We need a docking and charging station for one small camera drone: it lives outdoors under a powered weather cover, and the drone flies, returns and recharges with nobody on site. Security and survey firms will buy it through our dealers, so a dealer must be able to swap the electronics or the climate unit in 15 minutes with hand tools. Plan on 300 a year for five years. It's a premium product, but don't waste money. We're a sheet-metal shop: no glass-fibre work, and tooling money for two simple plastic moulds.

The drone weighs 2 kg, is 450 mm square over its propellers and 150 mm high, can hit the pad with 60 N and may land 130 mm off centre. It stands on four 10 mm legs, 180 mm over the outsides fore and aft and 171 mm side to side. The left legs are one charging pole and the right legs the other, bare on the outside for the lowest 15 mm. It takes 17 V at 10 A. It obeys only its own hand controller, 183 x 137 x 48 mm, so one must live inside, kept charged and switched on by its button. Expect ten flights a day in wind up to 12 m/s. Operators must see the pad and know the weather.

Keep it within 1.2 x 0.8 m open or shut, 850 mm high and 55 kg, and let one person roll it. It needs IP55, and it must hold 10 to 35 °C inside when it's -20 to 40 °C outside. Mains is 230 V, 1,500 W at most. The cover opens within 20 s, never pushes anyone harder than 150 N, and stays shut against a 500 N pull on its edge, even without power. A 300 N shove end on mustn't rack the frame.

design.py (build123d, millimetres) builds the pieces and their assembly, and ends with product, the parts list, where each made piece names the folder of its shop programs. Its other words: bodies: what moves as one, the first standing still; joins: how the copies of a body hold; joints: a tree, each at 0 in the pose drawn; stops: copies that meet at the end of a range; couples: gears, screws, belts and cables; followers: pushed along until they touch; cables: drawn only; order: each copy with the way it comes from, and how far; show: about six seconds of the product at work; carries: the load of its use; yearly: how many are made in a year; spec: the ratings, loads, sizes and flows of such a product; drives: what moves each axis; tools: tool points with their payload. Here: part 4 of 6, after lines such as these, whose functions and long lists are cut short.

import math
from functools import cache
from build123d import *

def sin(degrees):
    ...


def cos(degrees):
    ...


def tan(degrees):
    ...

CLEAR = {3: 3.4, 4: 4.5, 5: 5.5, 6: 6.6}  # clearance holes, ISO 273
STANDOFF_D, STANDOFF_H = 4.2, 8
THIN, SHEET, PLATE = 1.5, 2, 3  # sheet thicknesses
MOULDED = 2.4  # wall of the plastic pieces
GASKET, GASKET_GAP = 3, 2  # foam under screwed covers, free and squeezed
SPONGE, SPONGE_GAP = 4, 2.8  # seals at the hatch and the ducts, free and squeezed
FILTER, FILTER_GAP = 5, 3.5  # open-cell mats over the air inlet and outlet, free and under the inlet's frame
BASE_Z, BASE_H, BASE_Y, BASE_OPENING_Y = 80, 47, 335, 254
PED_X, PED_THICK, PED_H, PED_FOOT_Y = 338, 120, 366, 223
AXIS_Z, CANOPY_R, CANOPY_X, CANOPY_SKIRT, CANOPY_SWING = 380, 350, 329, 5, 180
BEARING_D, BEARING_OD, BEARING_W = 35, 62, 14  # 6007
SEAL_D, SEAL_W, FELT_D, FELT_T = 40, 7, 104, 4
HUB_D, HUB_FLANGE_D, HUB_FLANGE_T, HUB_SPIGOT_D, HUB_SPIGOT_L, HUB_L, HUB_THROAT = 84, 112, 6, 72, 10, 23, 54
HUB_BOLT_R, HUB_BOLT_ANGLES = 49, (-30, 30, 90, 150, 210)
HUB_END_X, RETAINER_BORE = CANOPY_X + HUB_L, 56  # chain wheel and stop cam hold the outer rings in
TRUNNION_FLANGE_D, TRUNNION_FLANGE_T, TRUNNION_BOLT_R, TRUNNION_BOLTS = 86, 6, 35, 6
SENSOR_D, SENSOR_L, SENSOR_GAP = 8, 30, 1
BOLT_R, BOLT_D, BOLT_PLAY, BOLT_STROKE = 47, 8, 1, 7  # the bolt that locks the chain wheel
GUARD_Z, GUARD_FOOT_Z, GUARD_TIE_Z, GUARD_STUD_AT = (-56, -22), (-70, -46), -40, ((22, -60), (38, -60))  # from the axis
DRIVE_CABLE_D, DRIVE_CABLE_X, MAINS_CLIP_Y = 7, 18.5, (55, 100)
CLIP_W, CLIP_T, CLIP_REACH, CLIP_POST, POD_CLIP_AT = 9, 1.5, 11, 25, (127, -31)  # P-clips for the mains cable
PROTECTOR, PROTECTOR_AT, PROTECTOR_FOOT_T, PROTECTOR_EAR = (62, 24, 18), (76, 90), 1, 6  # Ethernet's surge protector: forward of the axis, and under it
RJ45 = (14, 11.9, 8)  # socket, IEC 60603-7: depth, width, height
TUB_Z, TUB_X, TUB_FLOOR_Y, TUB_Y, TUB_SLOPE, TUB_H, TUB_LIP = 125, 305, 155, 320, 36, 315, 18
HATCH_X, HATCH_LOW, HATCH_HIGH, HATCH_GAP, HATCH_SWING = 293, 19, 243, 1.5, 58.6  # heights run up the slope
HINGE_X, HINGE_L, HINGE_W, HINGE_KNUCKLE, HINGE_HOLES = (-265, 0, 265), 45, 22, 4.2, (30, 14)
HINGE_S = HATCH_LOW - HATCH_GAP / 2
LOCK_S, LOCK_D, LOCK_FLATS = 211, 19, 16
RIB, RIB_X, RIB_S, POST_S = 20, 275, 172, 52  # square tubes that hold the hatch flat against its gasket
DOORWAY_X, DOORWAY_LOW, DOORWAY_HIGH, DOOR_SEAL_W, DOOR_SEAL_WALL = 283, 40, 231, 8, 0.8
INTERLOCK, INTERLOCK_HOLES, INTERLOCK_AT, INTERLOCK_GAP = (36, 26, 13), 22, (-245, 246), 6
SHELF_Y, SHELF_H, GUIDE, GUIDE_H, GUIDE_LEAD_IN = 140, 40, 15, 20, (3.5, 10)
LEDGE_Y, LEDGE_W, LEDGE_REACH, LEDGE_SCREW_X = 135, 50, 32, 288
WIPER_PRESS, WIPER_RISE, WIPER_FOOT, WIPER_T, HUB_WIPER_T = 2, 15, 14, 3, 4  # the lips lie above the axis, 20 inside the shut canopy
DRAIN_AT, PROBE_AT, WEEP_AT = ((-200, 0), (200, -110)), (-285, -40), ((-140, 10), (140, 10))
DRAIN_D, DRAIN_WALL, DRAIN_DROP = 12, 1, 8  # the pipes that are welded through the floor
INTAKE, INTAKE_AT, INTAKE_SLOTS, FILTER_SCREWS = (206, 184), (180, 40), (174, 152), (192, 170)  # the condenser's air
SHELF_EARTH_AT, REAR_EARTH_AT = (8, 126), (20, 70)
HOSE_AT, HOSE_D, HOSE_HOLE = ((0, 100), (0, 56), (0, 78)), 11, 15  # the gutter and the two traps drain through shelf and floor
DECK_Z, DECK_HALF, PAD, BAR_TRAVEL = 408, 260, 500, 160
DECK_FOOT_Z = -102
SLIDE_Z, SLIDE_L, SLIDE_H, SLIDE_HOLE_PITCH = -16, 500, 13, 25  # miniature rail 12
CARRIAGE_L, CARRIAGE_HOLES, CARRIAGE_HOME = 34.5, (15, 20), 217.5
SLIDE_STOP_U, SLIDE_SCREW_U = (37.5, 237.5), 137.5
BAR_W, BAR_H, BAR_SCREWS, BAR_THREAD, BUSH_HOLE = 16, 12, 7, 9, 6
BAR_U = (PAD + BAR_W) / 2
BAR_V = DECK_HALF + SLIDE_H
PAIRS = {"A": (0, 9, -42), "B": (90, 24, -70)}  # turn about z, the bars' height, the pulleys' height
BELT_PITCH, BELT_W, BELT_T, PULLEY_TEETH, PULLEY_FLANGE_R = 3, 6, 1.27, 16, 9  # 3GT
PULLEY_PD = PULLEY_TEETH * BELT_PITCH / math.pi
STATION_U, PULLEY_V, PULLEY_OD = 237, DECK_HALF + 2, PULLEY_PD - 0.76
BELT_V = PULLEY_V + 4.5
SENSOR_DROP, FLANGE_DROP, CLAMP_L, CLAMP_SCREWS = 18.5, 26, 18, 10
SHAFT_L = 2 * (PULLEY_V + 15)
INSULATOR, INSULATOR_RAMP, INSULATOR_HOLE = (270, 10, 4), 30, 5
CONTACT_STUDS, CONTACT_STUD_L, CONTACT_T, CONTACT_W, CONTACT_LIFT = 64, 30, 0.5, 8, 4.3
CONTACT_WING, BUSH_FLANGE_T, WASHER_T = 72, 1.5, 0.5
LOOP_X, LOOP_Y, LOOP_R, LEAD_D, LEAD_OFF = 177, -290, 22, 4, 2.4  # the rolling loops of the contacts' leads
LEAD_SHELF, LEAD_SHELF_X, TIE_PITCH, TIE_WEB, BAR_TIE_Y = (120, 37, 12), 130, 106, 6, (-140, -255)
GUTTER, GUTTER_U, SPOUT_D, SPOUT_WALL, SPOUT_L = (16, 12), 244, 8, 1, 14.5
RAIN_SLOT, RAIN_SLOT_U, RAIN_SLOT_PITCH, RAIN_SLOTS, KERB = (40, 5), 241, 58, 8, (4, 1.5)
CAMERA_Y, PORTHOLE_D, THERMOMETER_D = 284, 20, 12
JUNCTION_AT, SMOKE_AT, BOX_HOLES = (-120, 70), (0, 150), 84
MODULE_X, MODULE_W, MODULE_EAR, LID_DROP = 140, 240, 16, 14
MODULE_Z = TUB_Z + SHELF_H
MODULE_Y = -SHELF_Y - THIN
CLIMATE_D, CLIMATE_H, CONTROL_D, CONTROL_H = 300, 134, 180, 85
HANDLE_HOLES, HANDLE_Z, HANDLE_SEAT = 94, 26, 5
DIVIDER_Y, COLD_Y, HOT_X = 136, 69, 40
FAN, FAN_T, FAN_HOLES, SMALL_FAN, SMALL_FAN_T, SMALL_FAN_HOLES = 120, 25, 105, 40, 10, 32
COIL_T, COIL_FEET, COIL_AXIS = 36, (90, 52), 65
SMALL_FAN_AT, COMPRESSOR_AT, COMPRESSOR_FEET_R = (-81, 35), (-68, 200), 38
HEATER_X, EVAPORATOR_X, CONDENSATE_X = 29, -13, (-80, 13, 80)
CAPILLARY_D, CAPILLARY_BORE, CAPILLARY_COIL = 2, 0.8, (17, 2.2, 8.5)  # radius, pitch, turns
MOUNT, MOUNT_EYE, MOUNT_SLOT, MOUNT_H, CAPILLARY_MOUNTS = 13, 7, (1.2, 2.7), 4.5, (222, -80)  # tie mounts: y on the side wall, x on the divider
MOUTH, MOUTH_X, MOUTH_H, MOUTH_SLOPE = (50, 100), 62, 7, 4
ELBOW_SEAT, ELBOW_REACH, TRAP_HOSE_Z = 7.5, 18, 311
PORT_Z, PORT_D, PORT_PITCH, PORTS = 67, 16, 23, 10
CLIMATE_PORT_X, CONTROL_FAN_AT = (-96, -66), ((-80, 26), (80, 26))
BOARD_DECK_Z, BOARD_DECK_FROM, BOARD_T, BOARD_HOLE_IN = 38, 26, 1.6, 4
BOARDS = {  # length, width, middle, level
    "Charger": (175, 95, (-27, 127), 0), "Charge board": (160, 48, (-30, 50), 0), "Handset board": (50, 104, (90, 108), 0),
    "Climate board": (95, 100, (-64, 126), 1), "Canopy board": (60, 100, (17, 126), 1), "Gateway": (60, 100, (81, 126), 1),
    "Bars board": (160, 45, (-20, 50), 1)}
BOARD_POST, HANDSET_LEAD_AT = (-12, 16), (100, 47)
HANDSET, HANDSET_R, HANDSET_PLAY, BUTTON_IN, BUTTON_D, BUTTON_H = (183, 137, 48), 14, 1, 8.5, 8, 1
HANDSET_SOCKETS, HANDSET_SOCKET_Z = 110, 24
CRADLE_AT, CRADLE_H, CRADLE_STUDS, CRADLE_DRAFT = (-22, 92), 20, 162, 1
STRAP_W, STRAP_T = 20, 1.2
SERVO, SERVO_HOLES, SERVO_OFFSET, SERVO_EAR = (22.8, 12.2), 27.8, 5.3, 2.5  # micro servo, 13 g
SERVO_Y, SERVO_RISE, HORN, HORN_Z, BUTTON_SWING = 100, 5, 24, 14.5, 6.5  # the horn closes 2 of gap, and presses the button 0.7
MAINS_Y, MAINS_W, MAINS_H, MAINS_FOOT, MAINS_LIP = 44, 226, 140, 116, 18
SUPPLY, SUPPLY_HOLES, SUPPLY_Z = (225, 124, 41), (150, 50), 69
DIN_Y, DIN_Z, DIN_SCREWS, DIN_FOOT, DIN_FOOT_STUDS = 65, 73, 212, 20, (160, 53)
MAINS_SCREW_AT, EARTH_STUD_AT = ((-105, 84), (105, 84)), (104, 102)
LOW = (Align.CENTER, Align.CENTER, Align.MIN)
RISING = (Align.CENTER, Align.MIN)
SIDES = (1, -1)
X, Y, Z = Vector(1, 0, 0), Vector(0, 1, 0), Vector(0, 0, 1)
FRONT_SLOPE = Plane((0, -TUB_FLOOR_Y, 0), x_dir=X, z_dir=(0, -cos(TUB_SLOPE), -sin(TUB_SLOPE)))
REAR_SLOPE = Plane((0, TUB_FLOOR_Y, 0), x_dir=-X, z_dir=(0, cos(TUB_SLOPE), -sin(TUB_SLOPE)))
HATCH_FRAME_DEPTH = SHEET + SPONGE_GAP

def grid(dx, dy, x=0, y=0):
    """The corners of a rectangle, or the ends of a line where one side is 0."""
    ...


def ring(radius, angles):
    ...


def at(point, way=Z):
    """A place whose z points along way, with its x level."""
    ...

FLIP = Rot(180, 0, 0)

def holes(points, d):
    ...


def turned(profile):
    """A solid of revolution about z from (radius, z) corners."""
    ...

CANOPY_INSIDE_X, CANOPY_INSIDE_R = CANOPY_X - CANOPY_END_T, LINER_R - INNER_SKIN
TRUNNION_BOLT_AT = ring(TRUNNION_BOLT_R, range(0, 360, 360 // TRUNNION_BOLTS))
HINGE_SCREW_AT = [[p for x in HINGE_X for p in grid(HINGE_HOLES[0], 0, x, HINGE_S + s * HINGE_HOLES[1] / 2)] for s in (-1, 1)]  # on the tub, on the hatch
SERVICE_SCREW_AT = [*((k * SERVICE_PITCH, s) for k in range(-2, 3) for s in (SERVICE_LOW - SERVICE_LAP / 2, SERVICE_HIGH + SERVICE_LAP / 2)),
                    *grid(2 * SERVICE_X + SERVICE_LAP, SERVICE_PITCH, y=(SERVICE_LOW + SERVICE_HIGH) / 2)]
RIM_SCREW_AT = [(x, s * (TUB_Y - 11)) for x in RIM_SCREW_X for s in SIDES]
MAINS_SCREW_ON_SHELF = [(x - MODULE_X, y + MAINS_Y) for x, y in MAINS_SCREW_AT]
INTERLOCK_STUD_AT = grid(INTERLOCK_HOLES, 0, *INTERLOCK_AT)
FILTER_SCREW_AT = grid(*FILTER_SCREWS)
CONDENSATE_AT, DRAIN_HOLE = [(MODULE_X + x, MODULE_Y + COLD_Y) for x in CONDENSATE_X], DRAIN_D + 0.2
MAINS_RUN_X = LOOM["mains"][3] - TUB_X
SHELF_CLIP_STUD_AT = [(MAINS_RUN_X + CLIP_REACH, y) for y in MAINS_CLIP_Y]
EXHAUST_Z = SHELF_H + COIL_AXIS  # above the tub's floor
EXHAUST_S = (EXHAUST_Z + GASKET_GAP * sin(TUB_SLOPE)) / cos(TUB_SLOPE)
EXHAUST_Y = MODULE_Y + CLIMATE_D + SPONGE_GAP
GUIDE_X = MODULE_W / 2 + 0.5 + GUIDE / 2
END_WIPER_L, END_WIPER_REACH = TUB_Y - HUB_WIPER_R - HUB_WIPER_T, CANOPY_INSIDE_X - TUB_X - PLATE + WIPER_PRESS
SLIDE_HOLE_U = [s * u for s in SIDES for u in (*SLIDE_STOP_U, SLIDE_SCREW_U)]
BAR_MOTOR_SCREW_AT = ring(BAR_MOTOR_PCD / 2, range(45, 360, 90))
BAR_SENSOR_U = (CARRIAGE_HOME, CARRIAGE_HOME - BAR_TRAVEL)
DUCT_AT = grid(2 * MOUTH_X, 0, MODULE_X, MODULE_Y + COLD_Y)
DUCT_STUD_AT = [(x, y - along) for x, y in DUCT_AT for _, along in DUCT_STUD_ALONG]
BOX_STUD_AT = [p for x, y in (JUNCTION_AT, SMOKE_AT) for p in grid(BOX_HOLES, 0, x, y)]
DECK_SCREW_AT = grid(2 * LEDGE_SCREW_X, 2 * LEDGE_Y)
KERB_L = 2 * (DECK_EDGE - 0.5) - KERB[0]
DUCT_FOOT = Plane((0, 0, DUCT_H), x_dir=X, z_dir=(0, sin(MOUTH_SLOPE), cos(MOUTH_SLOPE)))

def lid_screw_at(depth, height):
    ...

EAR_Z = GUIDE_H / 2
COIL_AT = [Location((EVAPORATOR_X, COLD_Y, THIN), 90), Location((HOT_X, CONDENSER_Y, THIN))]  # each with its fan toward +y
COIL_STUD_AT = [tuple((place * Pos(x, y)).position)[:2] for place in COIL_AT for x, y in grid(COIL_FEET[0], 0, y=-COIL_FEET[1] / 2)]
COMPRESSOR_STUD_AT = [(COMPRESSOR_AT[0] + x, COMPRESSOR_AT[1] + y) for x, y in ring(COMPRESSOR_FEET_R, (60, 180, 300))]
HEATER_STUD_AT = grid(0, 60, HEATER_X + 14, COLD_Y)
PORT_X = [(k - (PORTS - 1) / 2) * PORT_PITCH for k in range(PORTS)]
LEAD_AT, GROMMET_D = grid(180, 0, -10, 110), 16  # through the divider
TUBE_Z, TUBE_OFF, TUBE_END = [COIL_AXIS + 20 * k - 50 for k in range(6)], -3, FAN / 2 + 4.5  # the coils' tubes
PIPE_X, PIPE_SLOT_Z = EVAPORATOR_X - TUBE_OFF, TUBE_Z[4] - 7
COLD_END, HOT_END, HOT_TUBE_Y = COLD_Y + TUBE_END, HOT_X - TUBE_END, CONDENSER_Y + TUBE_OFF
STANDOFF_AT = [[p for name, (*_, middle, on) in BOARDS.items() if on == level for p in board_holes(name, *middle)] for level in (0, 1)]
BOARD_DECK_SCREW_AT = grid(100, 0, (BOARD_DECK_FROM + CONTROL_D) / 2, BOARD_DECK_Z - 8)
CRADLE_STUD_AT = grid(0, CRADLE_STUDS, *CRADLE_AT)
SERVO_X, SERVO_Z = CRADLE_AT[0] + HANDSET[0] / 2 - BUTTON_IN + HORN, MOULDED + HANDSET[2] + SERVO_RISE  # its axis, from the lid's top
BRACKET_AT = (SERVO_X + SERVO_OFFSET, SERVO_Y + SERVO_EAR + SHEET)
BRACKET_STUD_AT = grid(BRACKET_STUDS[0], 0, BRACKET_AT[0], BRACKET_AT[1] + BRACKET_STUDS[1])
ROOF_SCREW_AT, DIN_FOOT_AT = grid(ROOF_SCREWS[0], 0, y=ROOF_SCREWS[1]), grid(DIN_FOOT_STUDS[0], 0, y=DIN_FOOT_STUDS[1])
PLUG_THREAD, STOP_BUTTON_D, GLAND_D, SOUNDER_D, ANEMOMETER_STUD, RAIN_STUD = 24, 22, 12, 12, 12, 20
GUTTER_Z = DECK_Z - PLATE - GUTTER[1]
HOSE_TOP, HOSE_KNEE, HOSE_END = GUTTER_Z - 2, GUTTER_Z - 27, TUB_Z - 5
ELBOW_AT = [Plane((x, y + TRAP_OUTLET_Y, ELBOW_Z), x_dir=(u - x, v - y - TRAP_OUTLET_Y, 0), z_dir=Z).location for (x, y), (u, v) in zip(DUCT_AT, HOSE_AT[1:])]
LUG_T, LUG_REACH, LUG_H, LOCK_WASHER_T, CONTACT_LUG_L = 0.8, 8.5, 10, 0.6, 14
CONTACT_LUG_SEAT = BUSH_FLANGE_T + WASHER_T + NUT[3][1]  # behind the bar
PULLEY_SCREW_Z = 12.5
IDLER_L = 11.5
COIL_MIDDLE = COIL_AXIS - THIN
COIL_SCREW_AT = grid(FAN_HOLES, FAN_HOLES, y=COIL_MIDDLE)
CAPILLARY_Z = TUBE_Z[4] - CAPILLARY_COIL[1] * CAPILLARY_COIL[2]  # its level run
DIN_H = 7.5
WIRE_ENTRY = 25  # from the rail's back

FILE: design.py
def make_rail_device(width, length, shoulder, nose, ways):
    """Wires go in at the two end faces; the holes in the shoulders are for the screwdriver."""
    with BuildPart() as device:
        with BuildSketch(Plane.YZ):
            with Locations((0, 3)):
                Rectangle(length, shoulder - 3, align=RISING)
                Rectangle(length - 39, nose - 3, align=RISING)
                Rectangle(31, DIN_H - 3, align=RISING, mode=Mode.SUBTRACT)
            with Locations((0, DIN_H - 1)):
                Rectangle(35, 1, align=RISING, mode=Mode.SUBTRACT)
        extrude(amount=width / 2, both=True)
        with GridLocations(width / ways, 1, ways, 1):
            with Locations(*[place for s in SIDES for place in (Pos(0, s * (length / 2 - 10), shoulder), at((0, s * length / 2, WIRE_ENTRY), Y * s))]):
                Hole(2.2, 3)
    return device.part


def make_sensor_box(width, height):
    with BuildPart() as box:
        with BuildSketch():
            RectangleRounded(BOX_HOLES + 12, 14, 4)
            add(holes(grid(BOX_HOLES, 0), CLEAR[3]), mode=Mode.SUBTRACT)
        extrude(amount=3)
        with BuildSketch():
            RectangleRounded(70, width, 4)
        extrude(amount=height)
    return box.part


WAY_AT, WAY_H = [(x, y) for y in (-8, 8) for x in (-24, -8, 8, 24)], 38


def make_distribution_box():
    """With the eight M8 plugs of its sensors' leads."""
    with BuildPart() as box:
        add(make_sensor_box(34, 20))
        with Locations(*WAY_AT):
            Cylinder(5, WAY_H, align=LOW)
    return box.part


def make_network_protector():
    """Lies in the Ethernet lead where that enters the tub. Its foot shares the belt guard's studs, which earth it. Its origin is on the axis, and y points down."""
    studs, (length, width, height) = [(y, -z) for y, z in GUARD_STUD_AT], PROTECTOR
    left, top = studs[0][0] - PROTECTOR_EAR, studs[0][1] - PROTECTOR_EAR
    with BuildPart() as protector:
        with BuildSketch():
            with Locations((left, top)):
                Rectangle(PROTECTOR_AT[0] - left, PROTECTOR_AT[1] - top, align=Align.MIN)
            add(holes(studs, CLEAR[4]), mode=Mode.SUBTRACT)
        extrude(amount=PROTECTOR_FOOT_T)
        with Locations(PROTECTOR_AT):
            Box(length, width, height, align=LOW)
        with Locations(Pos(*PROTECTOR_AT, height / 2)):
            with GridLocations(length - RJ45[0], 1, 2, 1):
                Box(*RJ45, mode=Mode.SUBTRACT)
    return protector.part


def make_block(*size):
    with BuildPart() as block:
        with BuildSketch():
            RectangleRounded(*size[:2], 2)
        extrude(amount=size[2])
    return block.part


def make_hatch_switch():
    with BuildPart() as switch:
        add(make_block(*INTERLOCK))
        with Locations(*[(x, y, INTERLOCK[2]) for x, y in grid(INTERLOCK_HOLES, 0)]):
            CounterBoreHole(CLEAR[3] / 2, 5, INTERLOCK[2] - 3)
    return switch.part


BUTTON_AT = (HANDSET[0] / 2 - BUTTON_IN, SERVO_Y + HORN_Z - CRADLE_AT[1])


def make_hand_controller():
    length, width, height = HANDSET
    with BuildPart() as handset:
        with BuildSketch():
            RectangleRounded(length, width, HANDSET_R)
        extrude(amount=height)
        fillet(handset.edges().group_by(Axis.Z)[-1], 3)
        with Locations((*BUTTON_AT, height)):
            Hole(BUTTON_D / 2 + 0.1, 4)
        with Locations((-8, 20, height)):  # screen
            Box(122, 69, 1, mode=Mode.SUBTRACT)
        with Locations(*[at((x, -width / 2, HANDSET_SOCKET_Z), -Y) for x, _ in grid(HANDSET_SOCKETS, 0)]):
            Cylinder(4, 8, align=LOW)
    return handset.part


def make_power_button():
    return turned([(0, BUTTON_H - 4), (BUTTON_D / 2, BUTTON_H - 4), (BUTTON_D / 2, BUTTON_H), (0, BUTTON_H)])


def make_servo():
    """The underside of its ears lies on z = 0, its output on the z axis."""
    with BuildPart() as servo:
        with Locations((-SERVO_OFFSET, 0, -15.9)):
            Box(*SERVO, 22.7, align=LOW)
        with BuildSketch():
            with Locations((-SERVO_OFFSET, 0)):
                Rectangle(SERVO_HOLES + 4.5, SERVO[1])
                add(holes(grid(SERVO_HOLES, 0), 2.1), mode=Mode.SUBTRACT)
        extrude(amount=SERVO_EAR)
        Cylinder(5.8, 10.8, align=LOW)
        with Locations((0, 0, 10.8)):
            Hole(2.45, 6)
    return servo.part


def make_servo_horn():
    with BuildPart() as horn:
        add(turned([(0, 4.8), (2.4, 4.8), (2.4, 11), (3.5, 11), (3.5, HORN_Z + 1), (0, HORN_Z + 1)]))
        with BuildSketch(Plane.XY.offset(HORN_Z)):
            with Locations((HORN / 2, 0)):
                SlotCenterToCenter(HORN, 4)
        extrude(amount=0.75, both=True)
    return horn.part


def panel_part(d, length, head, *crown):
    """A threaded body below z = 0, with a head of this diameter and its (radius, z) corners above."""
    return turned([(0, -length), (d / 2, -length), (d / 2, 0), (head / 2, 0), *crown, (0, crown[-1][1])])


def make_porthole_unit():  # a dome whose lens tilts toward the pad, drawn as one solid
    return panel_part(PORTHOLE_D, 24, 26, (13, 1.5), (8, 2), (6.5, 3.8), (3, 5))


def make_thermometer():
    """Its face is set flush with the pad."""
    r = THERMOMETER_D / 2
    return turned([(0, -40), (r, -40), (r, 0), (4, 0), (4, -0.3), (0, -0.3)])


def make_water_probe():
    with BuildPart() as probe:
        add(turned([(0, 5 - SHELF_H), (2, 5 - SHELF_H), (2, -8), (3, -8), (3, 0), (0, 0)]))
        with BuildSketch():
            RegularPolygon(6, 6, major_radius=False)
        extrude(amount=8)
    return probe.part


def make_port():
    return panel_part(PORT_D, 10, 19, (9.5, 1.5), (7.5, 1.5), (7.5, 7))


PORT_PLUG_L = 34


def make_port_plug():
    return turned([(7.5, 1.5), (9.2, 1.5), (9.2, 11), (7.5, 12), (7.5, 26), (5.5, PORT_PLUG_L), (0, PORT_PLUG_L), (0, 7), (7.5, 7)])


def make_pod_socket():
    return panel_part(PLUG_THREAD, 8, 32, (16, 3), (11, 3), (11, 15))


POD_PLUG_L = 73


def make_pod_plug():
    with BuildPart() as plug:
        add(turned([(11, 3), (16, 3), (16, 42), (14.5, 43), (14.5, 52), (10, 53), (10, 56), (11.5, 56), (11.5, 68), (8, POD_PLUG_L), (0, POD_PLUG_L), (0, 15), (11, 15)]))
        with Locations((17, 0, 20)):  # release latch
            Box(8, 13, 26)
        fillet(plug.edges().group_by(Axis.X)[-1], 2)
    return plug.part


def make_stop_button():
    return panel_part(STOP_BUTTON_D, 30, 25, (12.5, 6), (9.5, 7), (9.5, 10))


def make_stop_guard():  # its hinge is drawn solid
    with BuildPart() as guard:
        with BuildSketch():
            Circle(14)
            with Locations((14, 0)):
                Rectangle(8, 6)
            Circle(STOP_BUTTON_D / 2 + 0.05, mode=Mode.SUBTRACT)
        extrude(amount=1)
        with BuildSketch(Plane.YZ.offset(16)):
            Rectangle(6, 22, align=RISING)
        extrude(amount=2)
        with Locations(Location((12, 0, 31), (0, 0, -10)) * Rot(0, 65, 0)):
            add(turned([(0, 0), (14, 0), (14, 4), (12, 6), (0, 6)]))
    return guard.part


def make_gland():
    with BuildPart() as gland:
        add(panel_part(GLAND_D, 8, 16, (8, 3), (6, 3), (6, 5), (7.5, 5), (7.5, 13), (5, 17)))
        Hole(2.1)
    return gland.part


def make_sounder():
    return panel_part(SOUNDER_D, 10, 30, (15, 5), (12, 8))


ANEMOMETER_H, CUP_R, CUP_ARM = 55, 9, 24


def make_anemometer():
    return panel_part(ANEMOMETER_STUD, 12, 23, (11.5, 36), (11, 36), (11, 37), (11.5, 37), (11.5, ANEMOMETER_H), (2, ANEMOMETER_H), (2, ANEMOMETER_H + 6))


def make_anemometer_cups():
    with BuildPart() as cup:
        with Locations((CUP_ARM, 0, 10)):
            Sphere(CUP_R)
            Sphere(CUP_R - 0.8, mode=Mode.SUBTRACT)
        split(bisect_by=Plane.XZ.offset(1), keep=Keep.BOTTOM)
        with Locations(at((4, 0.5, 10), X)):
            Cylinder(1.2, CUP_ARM - CUP_R - 3.4, align=LOW)
    with BuildPart() as cups:
        add(turned([(2.05, 0.3), (11.5, 0.3), (11.5, 3), (8, 7), (7, 12), (4, 13.5), (0, 13.5), (0, 6), (2.05, 6)]))
        with PolarLocations(0, 3):
            add(cup.part)
    return cups.part


def make_rain_sensor():
    return panel_part(RAIN_STUD, 20, 32, (16, 4), (13, 4), (13, 7), (11, 8), (10, 7))


# ---------------------------------------------------------------- where each copy stands, in the order of assembly
# Machine screws in metal, set screws and the trunnions' nuts go in with medium threadlocker; earth studs and contacts stay dry.
# The trunnions' nuts are tightened to 80 N m, and their flanges' screws to 8 N m with the pad level.

PLACES, BODIES, JOINS, JOINTS, COUPLES = {}, {"frame": []}, [], [], []


def copy_of(piece, place, body="frame"):
    PLACES.setdefault(piece, []).append(place)
    BODIES.setdefault(body, []).append(last(piece))
    return last(piece)


def last(piece, back=0):
    return f"{piece}-{len(PLACES[piece]) - back}"


def direction(place, way=Z):
    return [round(v, 6) for v in (place * Pos(way)).position - place.position]


def fit(piece, places, way=Z, travel=30, body="frame", **joined):
    """Puts copies that come in along way, in their own axes; weld=, press=, glue= name what they are joined to."""
    steps = []
    for place in [places] if isinstance(places, Location) else places:
        name, coming = copy_of(piece, place, body), direction(place, way)
        JOINS.extend([name, other, how] for how, others in joined.items() for other in ([others] if isinstance(others, str) else others))
        if steps and steps[-1]["from"] == coming:
            steps[-1]["put"].append(name)
        else:
            steps.append({"put": [name], "from": coming, "travel": travel})
    return steps


def unit(parts, way=Z, travel=30):
    """The parts of one bought unit, as (piece, place, body), put in together."""
    return [{"put": [copy_of(*part) for part in parts], "from": direction(parts[0][1], way), "travel": travel}]


def group(name, steps, way, travel):
    return [{"group": name, "steps": steps}, {"put": ["@" + name], "from": list(way), "travel": travel}]


def by_way(steps, *moves):
    """The same step, by these straight moves from its place outward."""
    return [{"put": steps[0]["put"], "path": [list(move) for move in moves]}]


def on(place, points, z=0, turn=Location()):
    return [place * Pos(x, y, z) * turn for x, y in points]


def hinge(name, place, parent="frame", way=Z, **more):
    JOINTS.append({"name": name, "type": "hinge", "on": parent, "moves": name, "at": list(place.position), "axis": direction(place, way), **more})
    return name


def slide(name, place, way, stroke):
    JOINTS.append({"name": name, "type": "slide", "on": "frame", "moves": name, "at": list(place.position), "axis": direction(place, way), "range": [0, stroke]})
    return name


def belt_drive(follows, drive, between, belt, **more):
    COUPLES.append({"follows": follows, "drive": drive, "between": between, "belt": belt, **more})


EARTH_LUGS = {}


def earth_point(name, place, sheet, t, headings):
    """A stud for earth leads alone, pressed in from z = 0; the toothed washer bites through the paint."""
    steps = fit("Earth stud", place, -Z, press=sheet) + fit("Lock washer", place * Pos(0, 0, t))
    stack = [place * Pos(0, 0, t + LOCK_WASHER_T + k * LUG_T) for k in range(len(headings) + 1)]
    EARTH_LUGS[name] = [seat * Rot(0, 0, heading) for seat, heading in zip(stack, headings)]
    for seat in EARTH_LUGS[name]:
        steps += fit("Earth lug", seat)
    return steps + fit("Earth nut", stack[-1])


def tie(piece, places, to, body="frame"):
    names = [copy_of(piece, place, body) for place in places]
    JOINS.extend([name, to, "tie"] for name in names)
    return [{"put": names, "in_place": "tied"}]


RIGHT, LEFT = Location(), Rot(0, 0, 180)
ENDS = {"right": RIGHT, "left": LEFT}
PEDESTAL = Pos(PED_X, 0, BASE_Z)
TUB, DECK = Pos(0, 0, TUB_Z), Pos(0, 0, DECK_Z)
HATCH, SERVICE = TUB * FRONT_SLOPE.location, TUB * REAR_SLOPE.location
CLIMATE, CONTROL = (Pos(s * MODULE_X, MODULE_Y, MODULE_Z) for s in SIDES)
MAINS = Pos(-MODULE_X, MAINS_Y, MODULE_Z)
POD = LEFT * PEDESTAL
RIM_Z, LEAD_SHELF_Z = TUB_Z + TUB_H, DECK_Z + PAIRS["A"][1] - 2 * LOOP_R - LEAD_D / 2
CASTOR_HEADINGS = {"right": (-10, 30), "left": (95, 30)}


def on_axis(x, end=RIGHT):
    return end * at((x, 0, AXIS_Z), X)


def tub_steps():
    steps = fit("Tub shell", TUB)
    steps += fit("Hinge nut", on(HATCH, HINGE_SCREW_AT[0], -SHEET, FLIP), press="Tub shell-1")
    steps += fit("Tub nut", on(SERVICE, SERVICE_SCREW_AT, -SHEET, FLIP) + on(TUB, RIM_SCREW_AT, TUB_H - SHEET, FLIP), travel=10, press="Tub shell-1")
    intake = TUB * Pos(INTAKE_AT)
    steps += fit("Tub nut", on(intake, FILTER_SCREW_AT, SHEET), press="Tub shell-1")
    steps += fit("Intake wall", intake * Pos(0, 0, SHEET), weld="Tub shell-1") + fit("Intake wall", intake * Pos(0, 0, SHEET) * Rot(0, 0, 180), travel=40, weld=["Tub shell-1", "Intake wall-1"])
    steps += fit("Drain pipe", on(TUB, DRAIN_AT, -DRAIN_DROP), -Z, weld="Tub shell-1")
    shelf = fit("Shelf", TUB, weld="Tub shell-1") + fit("Tub nut", on(TUB, MAINS_SCREW_ON_SHELF, SHELF_H - SHEET, FLIP), press="Shelf-1")
    shelf += fit("Probe nut", TUB * Pos(*PROBE_AT, SHELF_H - SHEET) * FLIP, press="Shelf-1")
    shelf += fit("Clip stud", on(TUB, SHELF_CLIP_STUD_AT, SHELF_H - SHEET), -Z, press="Shelf-1")
    shelf += fit("Condensate pipe", on(TUB, CONDENSATE_AT, -DRAIN_DROP), -Z, weld=["Shelf-1", "Tub shell-1"])
    guides = [at((s * MODULE_X + k * GUIDE_X, -SHELF_Y, MODULE_Z + EAR_Z), -Y) for k in SIDES for s in SIDES]
    shelf += fit("Guide bar", [p * Rot(0, 0, 180) for p in guides[:2]], -Y, weld="Shelf-1") + fit("Guide bar", guides[2:], Y, weld="Shelf-1")
    steps += group("shelf", shelf + earth_point("shelf", TUB * Pos(*SHELF_EARTH_AT, SHELF_H - SHEET), "Shelf-1", SHEET, (-90, 90)), Z, 330)
    steps += fit("Lead shelf", [Pos(s * LEAD_SHELF_X, SHEET - TUB_Y, LEAD_SHELF_Z) for s in SIDES], Y, weld="Tub shell-1")
    frame = HATCH * Pos(0, 0, -HATCH_FRAME_DEPTH)
    built = fit("Hatch frame", frame, weld="Tub shell-1") + fit("Deck stud", on(frame, INTERLOCK_STUD_AT, 0, FLIP), -Z, press="Hatch frame-1")
    steps += group("hatch frame", built, X, 620)
    for side, end in ENDS.items():
        place = end * at((TUB_X, 0, TUB_Z), X)
        wall = fit("Tub end", place, weld=["Tub shell-1", "Shelf-1", "Hatch frame-1"])
        wall += fit("Trunnion clinch nut", on(on_axis(TUB_X + PLATE, end), TRUNNION_BOLT_AT), press=last("Tub end"))
        wall += fit("Clip stud", on(on_axis(TUB_X + PLATE, end), GUARD_STUD_AT, 0, FLIP), -Z, press=last("Tub end"))
        for s in SIDES:
            ledge = end * Pos(TUB_X, s * LEDGE_Y, DECK_Z + DECK_FOOT_Z)
            wall += fit("Ledge", ledge, -X, weld=last("Tub end"))
            wall += fit("Ledge nut", ledge * Pos(LEDGE_SCREW_X - TUB_X, 0, -PLATE) * FLIP, press=last("Ledge"))
        steps += group(f"{side} tub end", wall, direction(place), 60)
    for k, (side, end) in enumerate(ENDS.items(), 1):
        inside = on_axis(TUB_X, end)
        steps += group(f"{side} trunnion", fit("Trunnion", inside) + fit("Trunnion flange", inside * FLIP, weld=last("Trunnion")), direction(inside, -Z), 100)
        steps += fit("Trunnion screw", on(inside, TRUNNION_BOLT_AT, -TRUNNION_FLANGE_T, FLIP))
        steps += fit("Belt guard", end * Pos(TUB_X, 0, AXIS_Z), -X)
        seat = THIN
        if side == "left":
            steps += fit("Network protector", inside * FLIP * Pos(0, 0, seat))
            seat += PROTECTOR_FOOT_T
        steps += fit("Clip nut", on(inside, GUARD_STUD_AT, -seat, FLIP))
        steps += fit("End liner", end * at((TUB_X, 0, TUB_Z), -X), glue=f"Tub end-{k}")
        steps += fit("End wiper", [end * at((TUB_X + PLATE, s * (TUB_Y - END_WIPER_L / 2), AXIS_Z + WIPER_RISE), -Y) for s in SIDES], X, glue=f"Tub end-{k}")
        steps += fit("Hub wiper", on_axis(TUB_X + PLATE, end) * Rot(0, 0, 180), glue=f"Tub end-{k}")
        steps += fit("Long wiper", end * at((0, TUB_Y, AXIS_Z + WIPER_RISE), X), X, glue="Tub shell-1")
    steps += fit("Hatch gasket", frame, glue="Hatch frame-1")
    steps += fit("Hatch switch", frame * Pos(*INTERLOCK_AT, -SHEET) * FLIP) + fit("Stud nut", on(frame, INTERLOCK_STUD_AT, -SHEET - 3, FLIP))
    under = intake * FLIP
    steps += fit("Inlet filter", under) + fit("Filter spacer", on(under, FILTER_SCREW_AT)) + fit("Filter frame", under * Pos(0, 0, FILTER_GAP))
    steps += fit("Filter screw", on(under, FILTER_SCREW_AT, FILTER_GAP + THIN))
    steps += fit("Hose grommet", on(TUB, HOSE_AT), -Z, snap="Tub shell-1") + fit("Hose grommet", on(TUB, HOSE_AT, SHELF_H, FLIP), -Z, snap="Shelf-1")
    for pipe in ("Drain pipe", "Condensate pipe"):
        for k, place in enumerate(PLACES[pipe], 1):
            steps += fit("Drain", place, -Z, press=f"{pipe}-{k}")
    steps += fit("Cable clip", on(TUB, [(MAINS_RUN_X, y) for y in MAINS_CLIP_Y], SHELF_H)) + fit("Clip nut", on(TUB, SHELF_CLIP_STUD_AT, SHELF_H + CLIP_T))
    return steps + by_way(fit("Water probe", TUB * Pos(*PROBE_AT, SHELF_H)), Z * 60, X * 60, Z * TUB_H)


SUPPLY_AT = MAINS * at((0, SHEET, SUPPLY_Z), Y)
DIN_AT = MAINS * at((0, DIN_Y, DIN_Z), Y)
SWITCHGEAR = {  # place along the rail, width, length, shoulder, nose, ways
    "Surge protector": (82.5, 36, 84, 46, 66, 3), "Breaker": (24.5, 72, 84, 46, 70, 4), "Contactor": (-30, 36, 84, 46, 62, 4), "Terminals": (-74.5, 48, 60, 34, 42, 8)}


def mains_steps():
    top = MAINS * Pos(0, 0, MAINS_H)
    steps = fit("Mains plate", MAINS) + fit("Mains stud", on(MAINS, DIN_FOOT_AT), -Z, press="Mains plate-1")
    steps += fit("Roof nut", on(top, ROOF_SCREW_AT, -SHEET, FLIP), press="Mains plate-1")
    steps += earth_point("mains", MAINS * Pos(EARTH_STUD_AT), "Mains plate-1", SHEET, (70, -30, 120, 20))
    steps += by_way(fit("Supply", SUPPLY_AT), Z * 3, Y * (MAINS_LIP + 4), Z * MAINS_H) + fit("Supply screw", on(SUPPLY_AT, grid(*SUPPLY_HOLES), -SHEET, FLIP))
    built = fit("Rail bracket", MAINS) + fit("Mains stud", on(DIN_AT, grid(DIN_SCREWS, 0), -SHEET), -Z, press="Rail bracket-1")
    built += fit("Mounting rail", DIN_AT) + fit("Mains nut", on(DIN_AT, grid(DIN_SCREWS, 0), 1))
    for device, (x, *_) in reversed(SWITCHGEAR.items()):
        built += fit(device, DIN_AT * Pos(x, 0), X, MAINS_W, clamp="Mounting rail-1")
    steps += group("switchgear", built, Z, 150) + fit("Mains nut", on(MAINS, DIN_FOOT_AT, 2 * SHEET))
    steps = group("mains panel", steps, Z, 300) + fit("Panel screw", on(MAINS, MAINS_SCREW_AT, SHEET))
    return steps + fit("Mains roof", top, travel=160) + fit("Panel screw", on(top, ROOF_SCREW_AT, THIN))

def pair_steps(pair):
    """Rails, drive and belts of one pair of bars, on the deck."""
    turn, bar_z, axis = PAIRS[pair]
    frame, lead = DECK * Rot(0, 0, turn), {1: f"bars {pair}", -1: f"opposite bar {pair}"}
    flange = lambda u, side, z, v=DECK_HALF: frame * at((u, side * v, z), Y * side)
    steps, belts, pulleys = [], {}, {}
    motor = flange(-STATION_U, -1, axis, DECK_HALF - PLATE)
    rotor, shaft, idler = hinge(f"motor {pair}", motor), hinge(f"cross shaft {pair}", flange(STATION_U, -1, axis)), hinge(f"idler {pair}", flange(-STATION_U, 1, axis), way=-Z)
    steps += unit([("Bar motor", motor, "frame"), ("Bar motor shaft", motor, rotor)], -Z)
    steps += fit("Bar motor screw", on(motor, BAR_MOTOR_SCREW_AT, PLATE))
    steps += fit("Cross shaft", frame * Pos(STATION_U, 0, axis) * Rot(0, 0, 90), X, SHAFT_L, shaft)
    for side in SIDES:
        seat = flange(STATION_U, side, axis)
        steps += unit([("Shaft bearing outer", seat, "frame"), ("Shaft bearing inner", seat, shaft)])
        JOINS.extend([[last("Shaft bearing outer"), "Deck-1", "press"]])
        steps += fit("Shim", seat * Pos(0, 0, 1), body=shaft)
    for u, side, body in ((1, 1, shaft), (1, -1, shaft), (-1, -1, rotor)):
        place = flange(u * STATION_U, side, axis, PULLEY_V)
        steps += fit("Pulley", place, body=body) + fit("Pulley set screw", place * at((0, PULLEY_FLANGE_R, PULLEY_SCREW_Z), Y), travel=8, body=body)
        pulleys[u, side] = last("Pulley")
    seat = flange(-STATION_U, 1, axis)
    steps += unit([("Idler axle", seat, "frame"), ("Idler", seat * Pos(0, 0, PULLEY_V - DECK_HALF), idler)])
    steps += fit("Idler screw", seat * Pos(0, 0, IDLER_L)) + fit("Idler nut", seat * Pos(0, 0, -PLATE) * FLIP)
    for u in BAR_SENSOR_U:
        steps += fit("Proximity switch", flange(u, 1, axis - SENSOR_DROP, BAR_V - SENSOR_GAP), travel=40) + fit("Switch nut", flange(u, 1, axis - SENSOR_DROP))
    for side in SIDES:
        rail = flange(0, side, SLIDE_Z)
        steps += unit([("Slide rail", rail, "frame"), *(("Carriage", flange(u * CARRIAGE_HOME, side, SLIDE_Z), lead[u]) for u in SIDES)])
        steps += fit("Rail screw", on(rail, grid(2 * SLIDE_SCREW_U, 0), 3.5))
        stops = [p for u in SLIDE_STOP_U for p in grid(2 * u, 0)]
        steps += fit("Stop sleeve", on(rail, stops, 3.5)) + fit("Stop screw", on(rail, stops, 8))
        belts[side] = copy_of("Belt", flange(0, side, axis, BELT_V))
        steps.append({"put": [belts[side]], "in_place": "wound"})  # an endless belt, slipped over its wheels with the slots slack
    for u in SIDES:
        body, kind = lead[u], "Short carriage plate" if pair == "A" else "Long carriage plate"
        slide(body, frame * Pos(u * CARRIAGE_HOME, 0, SLIDE_Z), X * -u, BAR_TRAVEL)
        for side in SIDES:
            steps += fit("Belt clamp", flange(u * CARRIAGE_HOME, side, axis, BAR_V) * Rot(0, 180, 90 - 90 * u), -Z, body=body)
            steps += fit(kind, frame * Plane((u * CARRIAGE_HOME, side * (BAR_V + PLATE / 2), SLIDE_Z), x_dir=X * u, z_dir=Y * -u).location, Z * (-u * side), body=body)
            steps += fit("Carriage screw", on(flange(u * CARRIAGE_HOME, side, SLIDE_Z, BAR_V + PLATE), grid(*CARRIAGE_HOLES)), body=body)
            steps += fit("Clamp screw", on(flange(u * CARRIAGE_HOME, side, axis, BAR_V + PLATE), grid(CLAMP_SCREWS, 0)), body=body)
        middle = frame * Pos(u * BAR_U, 0, bar_z)
        if pair == "A":
            face, back = middle * at((-u * BAR_W / 2, 0, 0), X * -u), middle * at((u * BAR_W / 2, 0, 0), X * u)
            studs, leaf = grid(CONTACT_STUDS, 0), face * Pos(0, 0, INSULATOR[2])
            built = fit("Charging bar", middle, body=body) + fit("Insulating bush", on(back, studs), body=body) + fit("Insulator", face, body=body)
            built += group(f"contact of {body}", fit("Contact", leaf, body=body) + fit("Contact stud", on(leaf, studs), -Z, body=body, weld=last("Contact")), direction(face), 35)
            built += fit("Contact washer", on(back, studs, BUSH_FLANGE_T), body=body) + fit("Contact nut", on(back, studs, BUSH_FLANGE_T + WASHER_T), body=body)
            live, idle = on(back, studs[::-u], CONTACT_LUG_SEAT)  # the lug is clamped between two nuts, metal to metal
            built += fit("Contact lug", live * Rot(0, 0, 90 + 90 * u), body=body) + fit("Spring washer", live * Pos(0, 0, LUG_T), body=body)
            built += fit("Contact nut", [live * Pos(0, 0, LUG_T + WASHER_T), idle], body=body)
            built += tie("Bar tie", [middle * at((0, y, 0), Y * -u) for y in BAR_TIE_Y], last("Charging bar"), body)
            steps += group(f"charging {body}", built, Z, 40)
        else:
            steps += fit("Centring bar", middle, body=body)
        steps += fit("Bar screw", [p for side in SIDES for p in on(flange(u * BAR_U, side, bar_z, BAR_V + PLATE), grid(BAR_SCREWS, 0))], body=body)
    belt_drive(rotor, lead[1], [last("Belt clamp", 2), pulleys[-1, -1]], belts[-1], ratio=360 / (math.pi * PULLEY_PD))
    belt_drive(lead[-1], rotor, [pulleys[-1, -1], last("Belt clamp")], belts[-1], ratio=math.pi * PULLEY_PD / 360)
    belt_drive(shaft, rotor, [pulleys[1, -1], pulleys[-1, -1]], belts[-1])
    belt_drive(idler, shaft, [last("Idler"), pulleys[1, 1]], belts[1])
    return steps


def gutter_steps():
    sides = [DECK * Rot(0, 0, turn) for turn in range(0, 360, 90)]
    rear, *others = (side * Pos(0, GUTTER_U, GUTTER_Z - DECK_Z) for side in sides)
    built = fit("Outlet gutter", rear, glue="Deck-1") + fit("Spout", rear * Pos(0, 0, THIN - SPOUT_L), -Z, weld="Outlet gutter-1")
    for place, neighbours in zip(others, (["Outlet gutter-1"], ["Gutter-1"], ["Gutter-2", "Outlet gutter-1"])):
        built += fit("Gutter", place, Y, weld=neighbours, glue="Deck-1")
    steps = group("gutter", built, -Z, 110)
    for side in sides:
        steps += fit("Kerb", side * Pos(KERB[0] / 2, KERB_L / 2, KERB[1] / 2), glue="Deck-1")
    return steps


def deck_steps():
    under = DECK * Pos(0, 0, -PLATE)
    steps = fit("Deck", DECK) + fit("Deck stud", on(DECK, DUCT_STUD_AT + BOX_STUD_AT, 0, FLIP), -Z, press="Deck-1")
    steps += fit("Rail clinch nut", [DECK * Rot(0, 0, turn) * at((u, DECK_HALF - PLATE, SLIDE_Z), -Y) for turn in range(0, 360, 90) for u in SLIDE_HOLE_U], travel=8, press="Deck-1")
    steps += gutter_steps()
    for place, elbow in zip(on(under, DUCT_AT, 0, FLIP), ELBOW_AT):
        steps += fit("Air duct", place, travel=110) + fit("Duct gasket", place * DUCT_FOOT.location, glue=last("Air duct"))
        steps += fit("Elbow", elbow, -Z, glue=last("Air duct"))
    steps += fit("Distribution box", under * Pos(JUNCTION_AT) * FLIP) + fit("Smoke sensor", under * Pos(SMOKE_AT) * FLIP)
    steps += fit("Stud nut", on(under, DUCT_STUD_AT + BOX_STUD_AT, -3, FLIP))
    steps += fit("Thermometer", DECK, -Z) + fit("Thermometer nut", under * FLIP, travel=50)
    steps = group("deck", steps + pair_steps("A") + pair_steps("B"), Z, 150) + fit("Deck screw", on(DECK, DECK_SCREW_AT, DECK_FOOT_Z + PLATE))
    JOINS.append([copy_of("Hose", Location()), "Spout-1", "press"])
    steps += [{"put": ["Hose-1"], "in_place": "threaded"}] + tie("Hose tie", [Pos(0, GUTTER_U, HOSE_TOP - 5)], "Hose-1")  # through its grommets and onto the spout
    for k, (piece, elbow) in enumerate(zip(("Long trap hose", "Short trap hose"), ELBOW_AT), 1):
        JOINS.append([copy_of(piece, Location()), f"Elbow-{k}", "press"])
        steps += [{"put": [last(piece)], "in_place": "threaded"}] + tie("Hose tie", [elbow * at((ELBOW_REACH - 5, 0, 0), X) * Rot(0, 0, -15)], last(piece))
    for k, s in enumerate(SIDES, 1):
        steps += tie("Shelf tie", [at((s * (LEAD_SHELF_X + TIE_PITCH / 2), LOOP_Y, LEAD_SHELF_Z), X)], f"Lead shelf-{k}")
    top = Pos(0, 0, RIM_Z + SHEET)
    rim = fit("Rim", Pos(0, 0, RIM_Z)) + fit("Camera", top * Pos(0, CAMERA_Y)) + fit("Fill lamp", top * Pos(0, -CAMERA_Y))
    rim += fit("Porthole nut", on(top, grid(0, 2 * CAMERA_Y), -SHEET, FLIP))
    return steps + group("rim", rim, Z, 40) + fit("Panel screw", on(top, RIM_SCREW_AT))


def port_steps(module, xs):
    faces = [module * at((x, 0, PORT_Z), -Y) for x in xs]
    return fit("Port", faces) + fit("Port nut", [p * Pos(0, 0, -THIN) * FLIP for p in faces], travel=10)


def handle_steps(module, tray):
    front, screws = module * at((0, 0, HANDLE_Z), -Y), grid(HANDLE_HOLES, 0)
    return fit("Handle nut", on(front, screws, -THIN, FLIP), press=tray) + fit("Handle", front) + fit("Handle screw", on(front, screws, HANDLE_SEAT), travel=40)


def small_fan_steps(name, module, tray, point):
    vent, screws = module * at((point[0], 0, point[1]), -Y), grid(SMALL_FAN_HOLES, SMALL_FAN_HOLES)
    steps = fit("Module nut", on(vent, screws, -THIN, FLIP), press=tray) + unit([("Small fan", vent, "frame"), ("Small fan rotor", vent, hinge(name, vent))])
    return steps + fit("Small fan screw", on(vent, screws, SMALL_FAN_T))


def lid_screws(module, depth, height):
    return fit("Lid screw", [module * at((s * (MODULE_W / 2 + THIN), y, z), X * s) for s in SIDES for y, z in lid_screw_at(depth, height)])


def slide_in(name, module, steps, xs):
    steps = group(name, steps, -Y, 480) + fit("Module screw", [module * at((x, 0, EAR_Z), -Y) for x, _ in grid(2 * GUIDE_X, 0)])
    return steps + fit("Port plug", [module * at((x, 0, PORT_Z), -Y) for x in xs])


def circuit_steps():
    """Silver-brazed in a jig on the bench, evacuated and charged; the fans go on afterwards."""
    cold, hot = (CLIMATE * place for place in COIL_AT)
    steps = fit("Condenser", hot) + fit("Drier", CLIMATE * at((HOT_END, HOT_TUBE_Y, TUBE_Z[0]), -X), solder="Condenser-1")
    steps += fit("Discharge pipe", CLIMATE, -X, solder="Condenser-1")
    steps += by_way(fit("Compressor", CLIMATE * Pos(*COMPRESSOR_AT, THIN), solder="Discharge pipe-1"), Z * -6, Y * -120)
    steps += by_way(fit("Capillary", CLIMATE, solder="Drier-1"), X * -6, Z * 130)
    steps += fit("Suction pipe", CLIMATE, travel=60, solder="Compressor-1") + fit("Evaporator", cold, -X, solder=["Suction pipe-1", "Capillary-1"])
    for name, place in (("evaporator", cold), ("condenser", hot)):
        shroud = place * at((0, COIL_T / 2, 0), Y)
        fan = shroud * Pos(0, COIL_MIDDLE)
        steps += unit([("Fan", fan, "frame"), ("Fan rotor", fan, hinge(f"{name} fan", fan))]) + fit("Fan screw", on(shroud, COIL_SCREW_AT, FAN_T))
    return steps + fit("Fan collar", fan * Pos(0, 0, FAN_T), glue="Fan-2")


def climate_steps():
    floor = CLIMATE * Pos(0, 0, THIN)
    steps = fit("Climate tray", CLIMATE) + fit("Divider", floor * Pos(0, DIVIDER_Y), travel=140, weld="Climate tray-1")
    steps += fit("Grommet", [CLIMATE * at((x, DIVIDER_Y + THIN, z), -Y) for x, z in LEAD_AT], -Z, 10, snap="Divider-1")
    for k, (x, y) in enumerate(((-1, 0), (1, 0), (1, 1), (-1, 1))):
        corner = floor * Location((x * (MODULE_W / 2 - THIN), THIN + y * (CLIMATE_D - 2 * THIN)), 90 * k)
        JOINS.append([copy_of("Corner bead", corner), "Climate tray-1", "glue"])
        steps.append({"put": [last("Corner bead")], "in_place": "poured"})
    (radius, pitch, turns), behind = CAPILLARY_COIL, DIVIDER_Y + THIN
    mounts = [CLIMATE * at((THIN - MODULE_W / 2, CAPILLARY_MOUNTS[0], CAPILLARY_Z), X), CLIMATE * at((CAPILLARY_MOUNTS[1], behind, CAPILLARY_Z), Y),
              CLIMATE * at((PIPE_X - radius, behind, CAPILLARY_Z + pitch * turns / 2), Y)]
    steps += fit("Tie mount", mounts[0], glue="Climate tray-1") + fit("Tie mount", mounts[1:], glue="Divider-1")
    steps += fit("Coil stud", on(CLIMATE, COIL_STUD_AT + HEATER_STUD_AT), -Z, press="Climate tray-1") + fit("Compressor stud", on(CLIMATE, COMPRESSOR_STUD_AT), -Z, press="Climate tray-1")
    steps += small_fan_steps("exchange fan", CLIMATE, "Climate tray-1", SMALL_FAN_AT) + handle_steps(CLIMATE, "Climate tray-1") + port_steps(CLIMATE, CLIMATE_PORT_X)
    steps += group("refrigerant circuit", circuit_steps(), Z, 140) + fit("Heater", floor * Pos(HEATER_X, COLD_Y), travel=140)
    across = [mount * Plane.YZ.location for mount in mounts]
    steps += tie("Capillary tie", across[:2], "Capillary-1") + tie("Coil tie", across[2:], "Capillary-1")
    JOINS.extend([[copy_of("Coil putty", CLIMATE * Pos(PIPE_X - radius, behind, CAPILLARY_Z + pitch * turns / 2)), "Divider-1", "glue"], ["Coil putty-1", "Capillary-1", "glue"]])
    steps.append({"put": ["Coil putty-1"], "in_place": "poured"})
    JOINS.append([copy_of("Pipe seal", CLIMATE * Pos(PIPE_X, DIVIDER_Y)), "Divider-1", "glue"])
    steps.append({"put": ["Pipe seal-1"], "in_place": "poured"})
    steps += fit("Climate nut", on(floor, COIL_STUD_AT + HEATER_STUD_AT, THIN) + on(floor, COMPRESSOR_STUD_AT, 8), travel=140)
    for x, unit_inside in ((EVAPORATOR_X - COIL_T / 2 + 1, "Evaporator-1"), (HEATER_X - SPONGE / 2, "Heater-1")):
        steps += fit("Baffle", floor * at((x, COLD_Y, 0), X), Y, 140, glue=unit_inside)
    top = CLIMATE * Pos(0, 0, CLIMATE_H)
    lid = fit("Climate lid", top) + fit("Duct mouth", on(top, grid(2 * MOUTH_X, 0, y=COLD_Y), THIN), weld="Climate lid-1")
    lid += fit("Lid gasket", top, -Z, glue="Climate lid-1")
    return slide_in("air conditioner", CLIMATE, steps + group("climate lid", lid, Z, 30) + lid_screws(CLIMATE, CLIMATE_D, CLIMATE_H), CLIMATE_PORT_X)


def board_steps(level, sheet, place):
    steps = fit("Standoff", on(place, STANDOFF_AT[level]), -Z, press=sheet)
    for name, (*_, middle, storey) in BOARDS.items():
        if storey == level:
            steps += fit(name, place * Pos(*middle, STANDOFF_H))
    return steps + fit("Board screw", on(place, STANDOFF_AT[level], STANDOFF_H + BOARD_T))


def control_steps():
    upper, top = CONTROL * Pos(0, 0, BOARD_DECK_Z), CONTROL * Pos(0, 0, CONTROL_H)
    steps = fit("Control tray", CONTROL) + handle_steps(CONTROL, "Control tray-1")
    for k, point in enumerate(CONTROL_FAN_AT, 1):
        steps += small_fan_steps(f"control fan {k}", CONTROL, "Control tray-1", point)
    steps += board_steps(0, "Control tray-1", CONTROL) + port_steps(CONTROL, PORT_X)
    sides = [CONTROL * at((s * MODULE_W / 2, y, z), X * s) for s in SIDES for y, z in BOARD_DECK_SCREW_AT]
    deck = fit("Board deck", upper) + fit("Module nut", [p * Pos(0, 0, -2 * THIN) * FLIP for p in sides], press="Board deck-1") + board_steps(1, "Board deck-1", upper)
    steps += group("board deck", deck, Z, 80) + fit("Board deck screw", sides)
    outside = top * Pos(0, 0, THIN)
    lid = fit("Control lid", top) + fit("Deck stud", on(top, CRADLE_STUD_AT + BRACKET_STUD_AT), -Z, press="Control lid-1")
    lid += fit("Grommet", outside * Pos(HANDSET_LEAD_AT) * FLIP, -Z, 10, snap="Control lid-1")
    lid += fit("Cradle", outside * Pos(CRADLE_AT))
    steps += group("control lid", lid, Z, 30) + lid_screws(CONTROL, CONTROL_D, CONTROL_H)
    handset, servo = outside * Pos(*CRADLE_AT, MOULDED), outside * at((SERVO_X, SERVO_Y, SERVO_Z), Y)
    button = handset * Pos(*BUTTON_AT, HANDSET[2])
    steps += unit([("Hand controller", handset, "frame"), ("Power button", button, slide("power button", button, -Z, BUTTON_H))], travel=60)
    JOINS.append(["Hand controller-1", "Cradle-1", "rests"])
    steps += fit("Strap", outside * Pos(CRADLE_AT), travel=60) + fit("Stud nut", on(outside, CRADLE_STUD_AT, MOULDED + STRAP_T))
    steps += fit("Light sensor", handset * Pos(BUTTON_AT[0] - 4, BUTTON_AT[1] - 40, HANDSET[2]), glue="Hand controller-1")  # over its power lamp
    horn = hinge("button", servo, way=-Z, range=[-90, BUTTON_SWING])  # swung up, it frees the controller
    built = fit("Servo bracket", outside * Pos(BRACKET_AT)) + unit([("Servo", servo, "frame"), ("Servo horn", servo, horn)], Y)
    built += fit("Servo screw", on(servo, grid(SERVO_HOLES, 0, -SERVO_OFFSET), 0, FLIP))
    steps += group("servo", built, Z, 70) + fit("Stud nut", on(outside, BRACKET_STUD_AT, SHEET))
    return slide_in("control box", CONTROL, steps, PORT_X)


def door_steps():
    cover = SERVICE * Pos(0, 0, GASKET_GAP)
    duct = Pos(MODULE_X + HOT_X, EXHAUST_Y, TUB_Z + EXHAUST_Z)
    built = fit("Rear cover", cover) + fit("Exhaust duct", duct, -Y, weld="Rear cover-1") + fit("Exhaust gasket", duct * at((0, 0, 0), -Y), glue="Exhaust duct-1")
    built += fit("Outlet filter", cover * Pos(-MODULE_X - HOT_X, EXHAUST_S - FILTER / 2 * tan(TUB_SLOPE)) * FLIP, Y * sin(TUB_SLOPE) + Z * cos(TUB_SLOPE), 130, press="Exhaust duct-1")
    built += earth_point("rear cover", cover * Pos(*REAR_EARTH_AT, SHEET) * FLIP, "Rear cover-1", SHEET, (180,))
    steps = fit("Rear gasket", SERVICE, glue="Tub shell-1") + fit("Rear spacer", on(SERVICE, SERVICE_SCREW_AT))
    steps += group("rear cover", built, Y, 150) + fit("Rear screw", on(cover, SERVICE_SCREW_AT, SHEET))
    lock = HATCH * Location((0, LOCK_S), 90)
    hinge("hatch", HATCH * Pos(0, HINGE_S, HINGE_KNUCKLE / 2), way=X, range=[0, HATCH_SWING], after={"lock": 90}, holds_by=["Lock cam-1", "Hatch frame-1"])
    hinge("lock", lock, "hatch", range=[0, 90], holds_by=["Lock cam-1", "Lock barrel-1"])
    built = fit("Hatch", HATCH, body="hatch") + fit("Hinge nut", on(HATCH, HINGE_SCREW_AT[1], -SHEET, FLIP), body="hatch", press="Hatch-1")
    built += fit("Hatch rib", HATCH * at((0, RIB_S + RIB / 2, -SHEET - RIB / 2), X), -Y, body="hatch", glue="Hatch-1")
    built += fit("Hatch post", [HATCH * at((s * (RIB_X - RIB / 2), POST_S, -SHEET - RIB / 2), Y) for s in SIDES], -Y, body="hatch", glue="Hatch-1")
    built += fit("Hatch liner", HATCH * Pos(0, 0, -SHEET), -Z, body="hatch", glue="Hatch-1")
    built += fit("Hatch magnet", HATCH * Pos(INTERLOCK_AT[0], INTERLOCK_AT[1] - INTERLOCK[1] - INTERLOCK_GAP, -SHEET) * FLIP, body="hatch", glue="Hatch-1")
    built += fit("Lock barrel", lock, body="hatch") + fit("Lock nut", lock * Pos(0, 0, -SHEET) * FLIP, body="hatch")
    hooked = {"at": list((HATCH * Pos(0, DOORWAY_HIGH, -HATCH_FRAME_DEPTH - SHEET)).position), "axis": list(X), "angle": -8}
    steps += [{"group": "hatch", "steps": built + fit("Lock cam", lock, -Z, 20, "lock")},
              {"put": ["@hatch"], "turn": hooked, "path": [direction(HATCH * Rot(hooked["angle"], 0, 0), way) for way in (Y * -14, Z * 30)]}]
    for place in on(HATCH, [(x, HINGE_S) for x in HINGE_X]):
        steps += unit([("Fixed leaf", place, "frame"), ("Moving leaf", place, "hatch")])
    return steps + fit("Hinge screw", on(HATCH, HINGE_SCREW_AT[0], 1)) + fit("Hinge screw", on(HATCH, HINGE_SCREW_AT[1], 1), body="hatch")


def canopy_steps():
    body = hinge("canopy", on_axis(0), way=-Z, range=[0, CANOPY_SWING], after={"bolt": BOLT_STROKE})
    steps = fit("Canopy skin", Pos(0, 0, AXIS_Z), body=body) + fit("Canopy rib", on_axis(-PLATE / 2), Z, 340, body, weld="Canopy skin-1")
    for end in ENDS.values():  # the liners and the inner skin are bonded in after welding and coating
        inside = on_axis(CANOPY_INSIDE_X, end)
        steps += fit("Canopy rib", inside * Pos(0, 0, -PLATE), body=body, weld="Canopy skin-1")
        steps += fit("Canopy end", inside, body=body, weld=["Canopy skin-1", last("Canopy rib")])
    for end in ENDS.values():
        JOINS.append([copy_of("Canopy liner", on_axis(PLATE / 2 + 0.5, end), body), "Canopy skin-1", "glue"])
        steps.append({"put": [last("Canopy liner")], "from": list(-Z), "travel": 360})
    steps += fit("Canopy inner skin", Pos(0, 0, AXIS_Z), -Z, 360, body, glue=["Canopy skin-1", *(last("Canopy rib", k) for k in range(3))])
    for k, end in enumerate(ENDS.values(), 1):
        steps += fit("Hub clinch nut", on(on_axis(CANOPY_INSIDE_X, end), ring(HUB_BOLT_R, HUB_BOLT_ANGLES), 0, FLIP), body=body, press=f"Canopy end-{k}")
    steps = group("canopy", steps, Z, 130)
    for side, end in ENDS.items():
        face, seat = on_axis(CANOPY_X, end), on_axis(HUB_END_X - BEARING_W, end)
        built = fit("Hub", face, body=body) + fit("Lip seal", face * Pos(0, 0, SEAL_W + 1 - HUB_SPIGOT_L) * FLIP, body=body, press=last("Hub"))
        built += unit([("Hub bearing outer", seat, body), ("Hub bearing inner", seat, "frame")])
        JOINS.extend([[last("Hub bearing outer"), last("Hub"), "press"]])
        steps += group(f"{side} hub", built, direction(face), 80) + fit("Hub screw", on(face, ring(HUB_BOLT_R, HUB_BOLT_ANGLES), HUB_FLANGE_T), body=body)
    return steps + fit("Circlip", [on_axis(HUB_END_X, end) for end in ENDS.values()], travel=45)
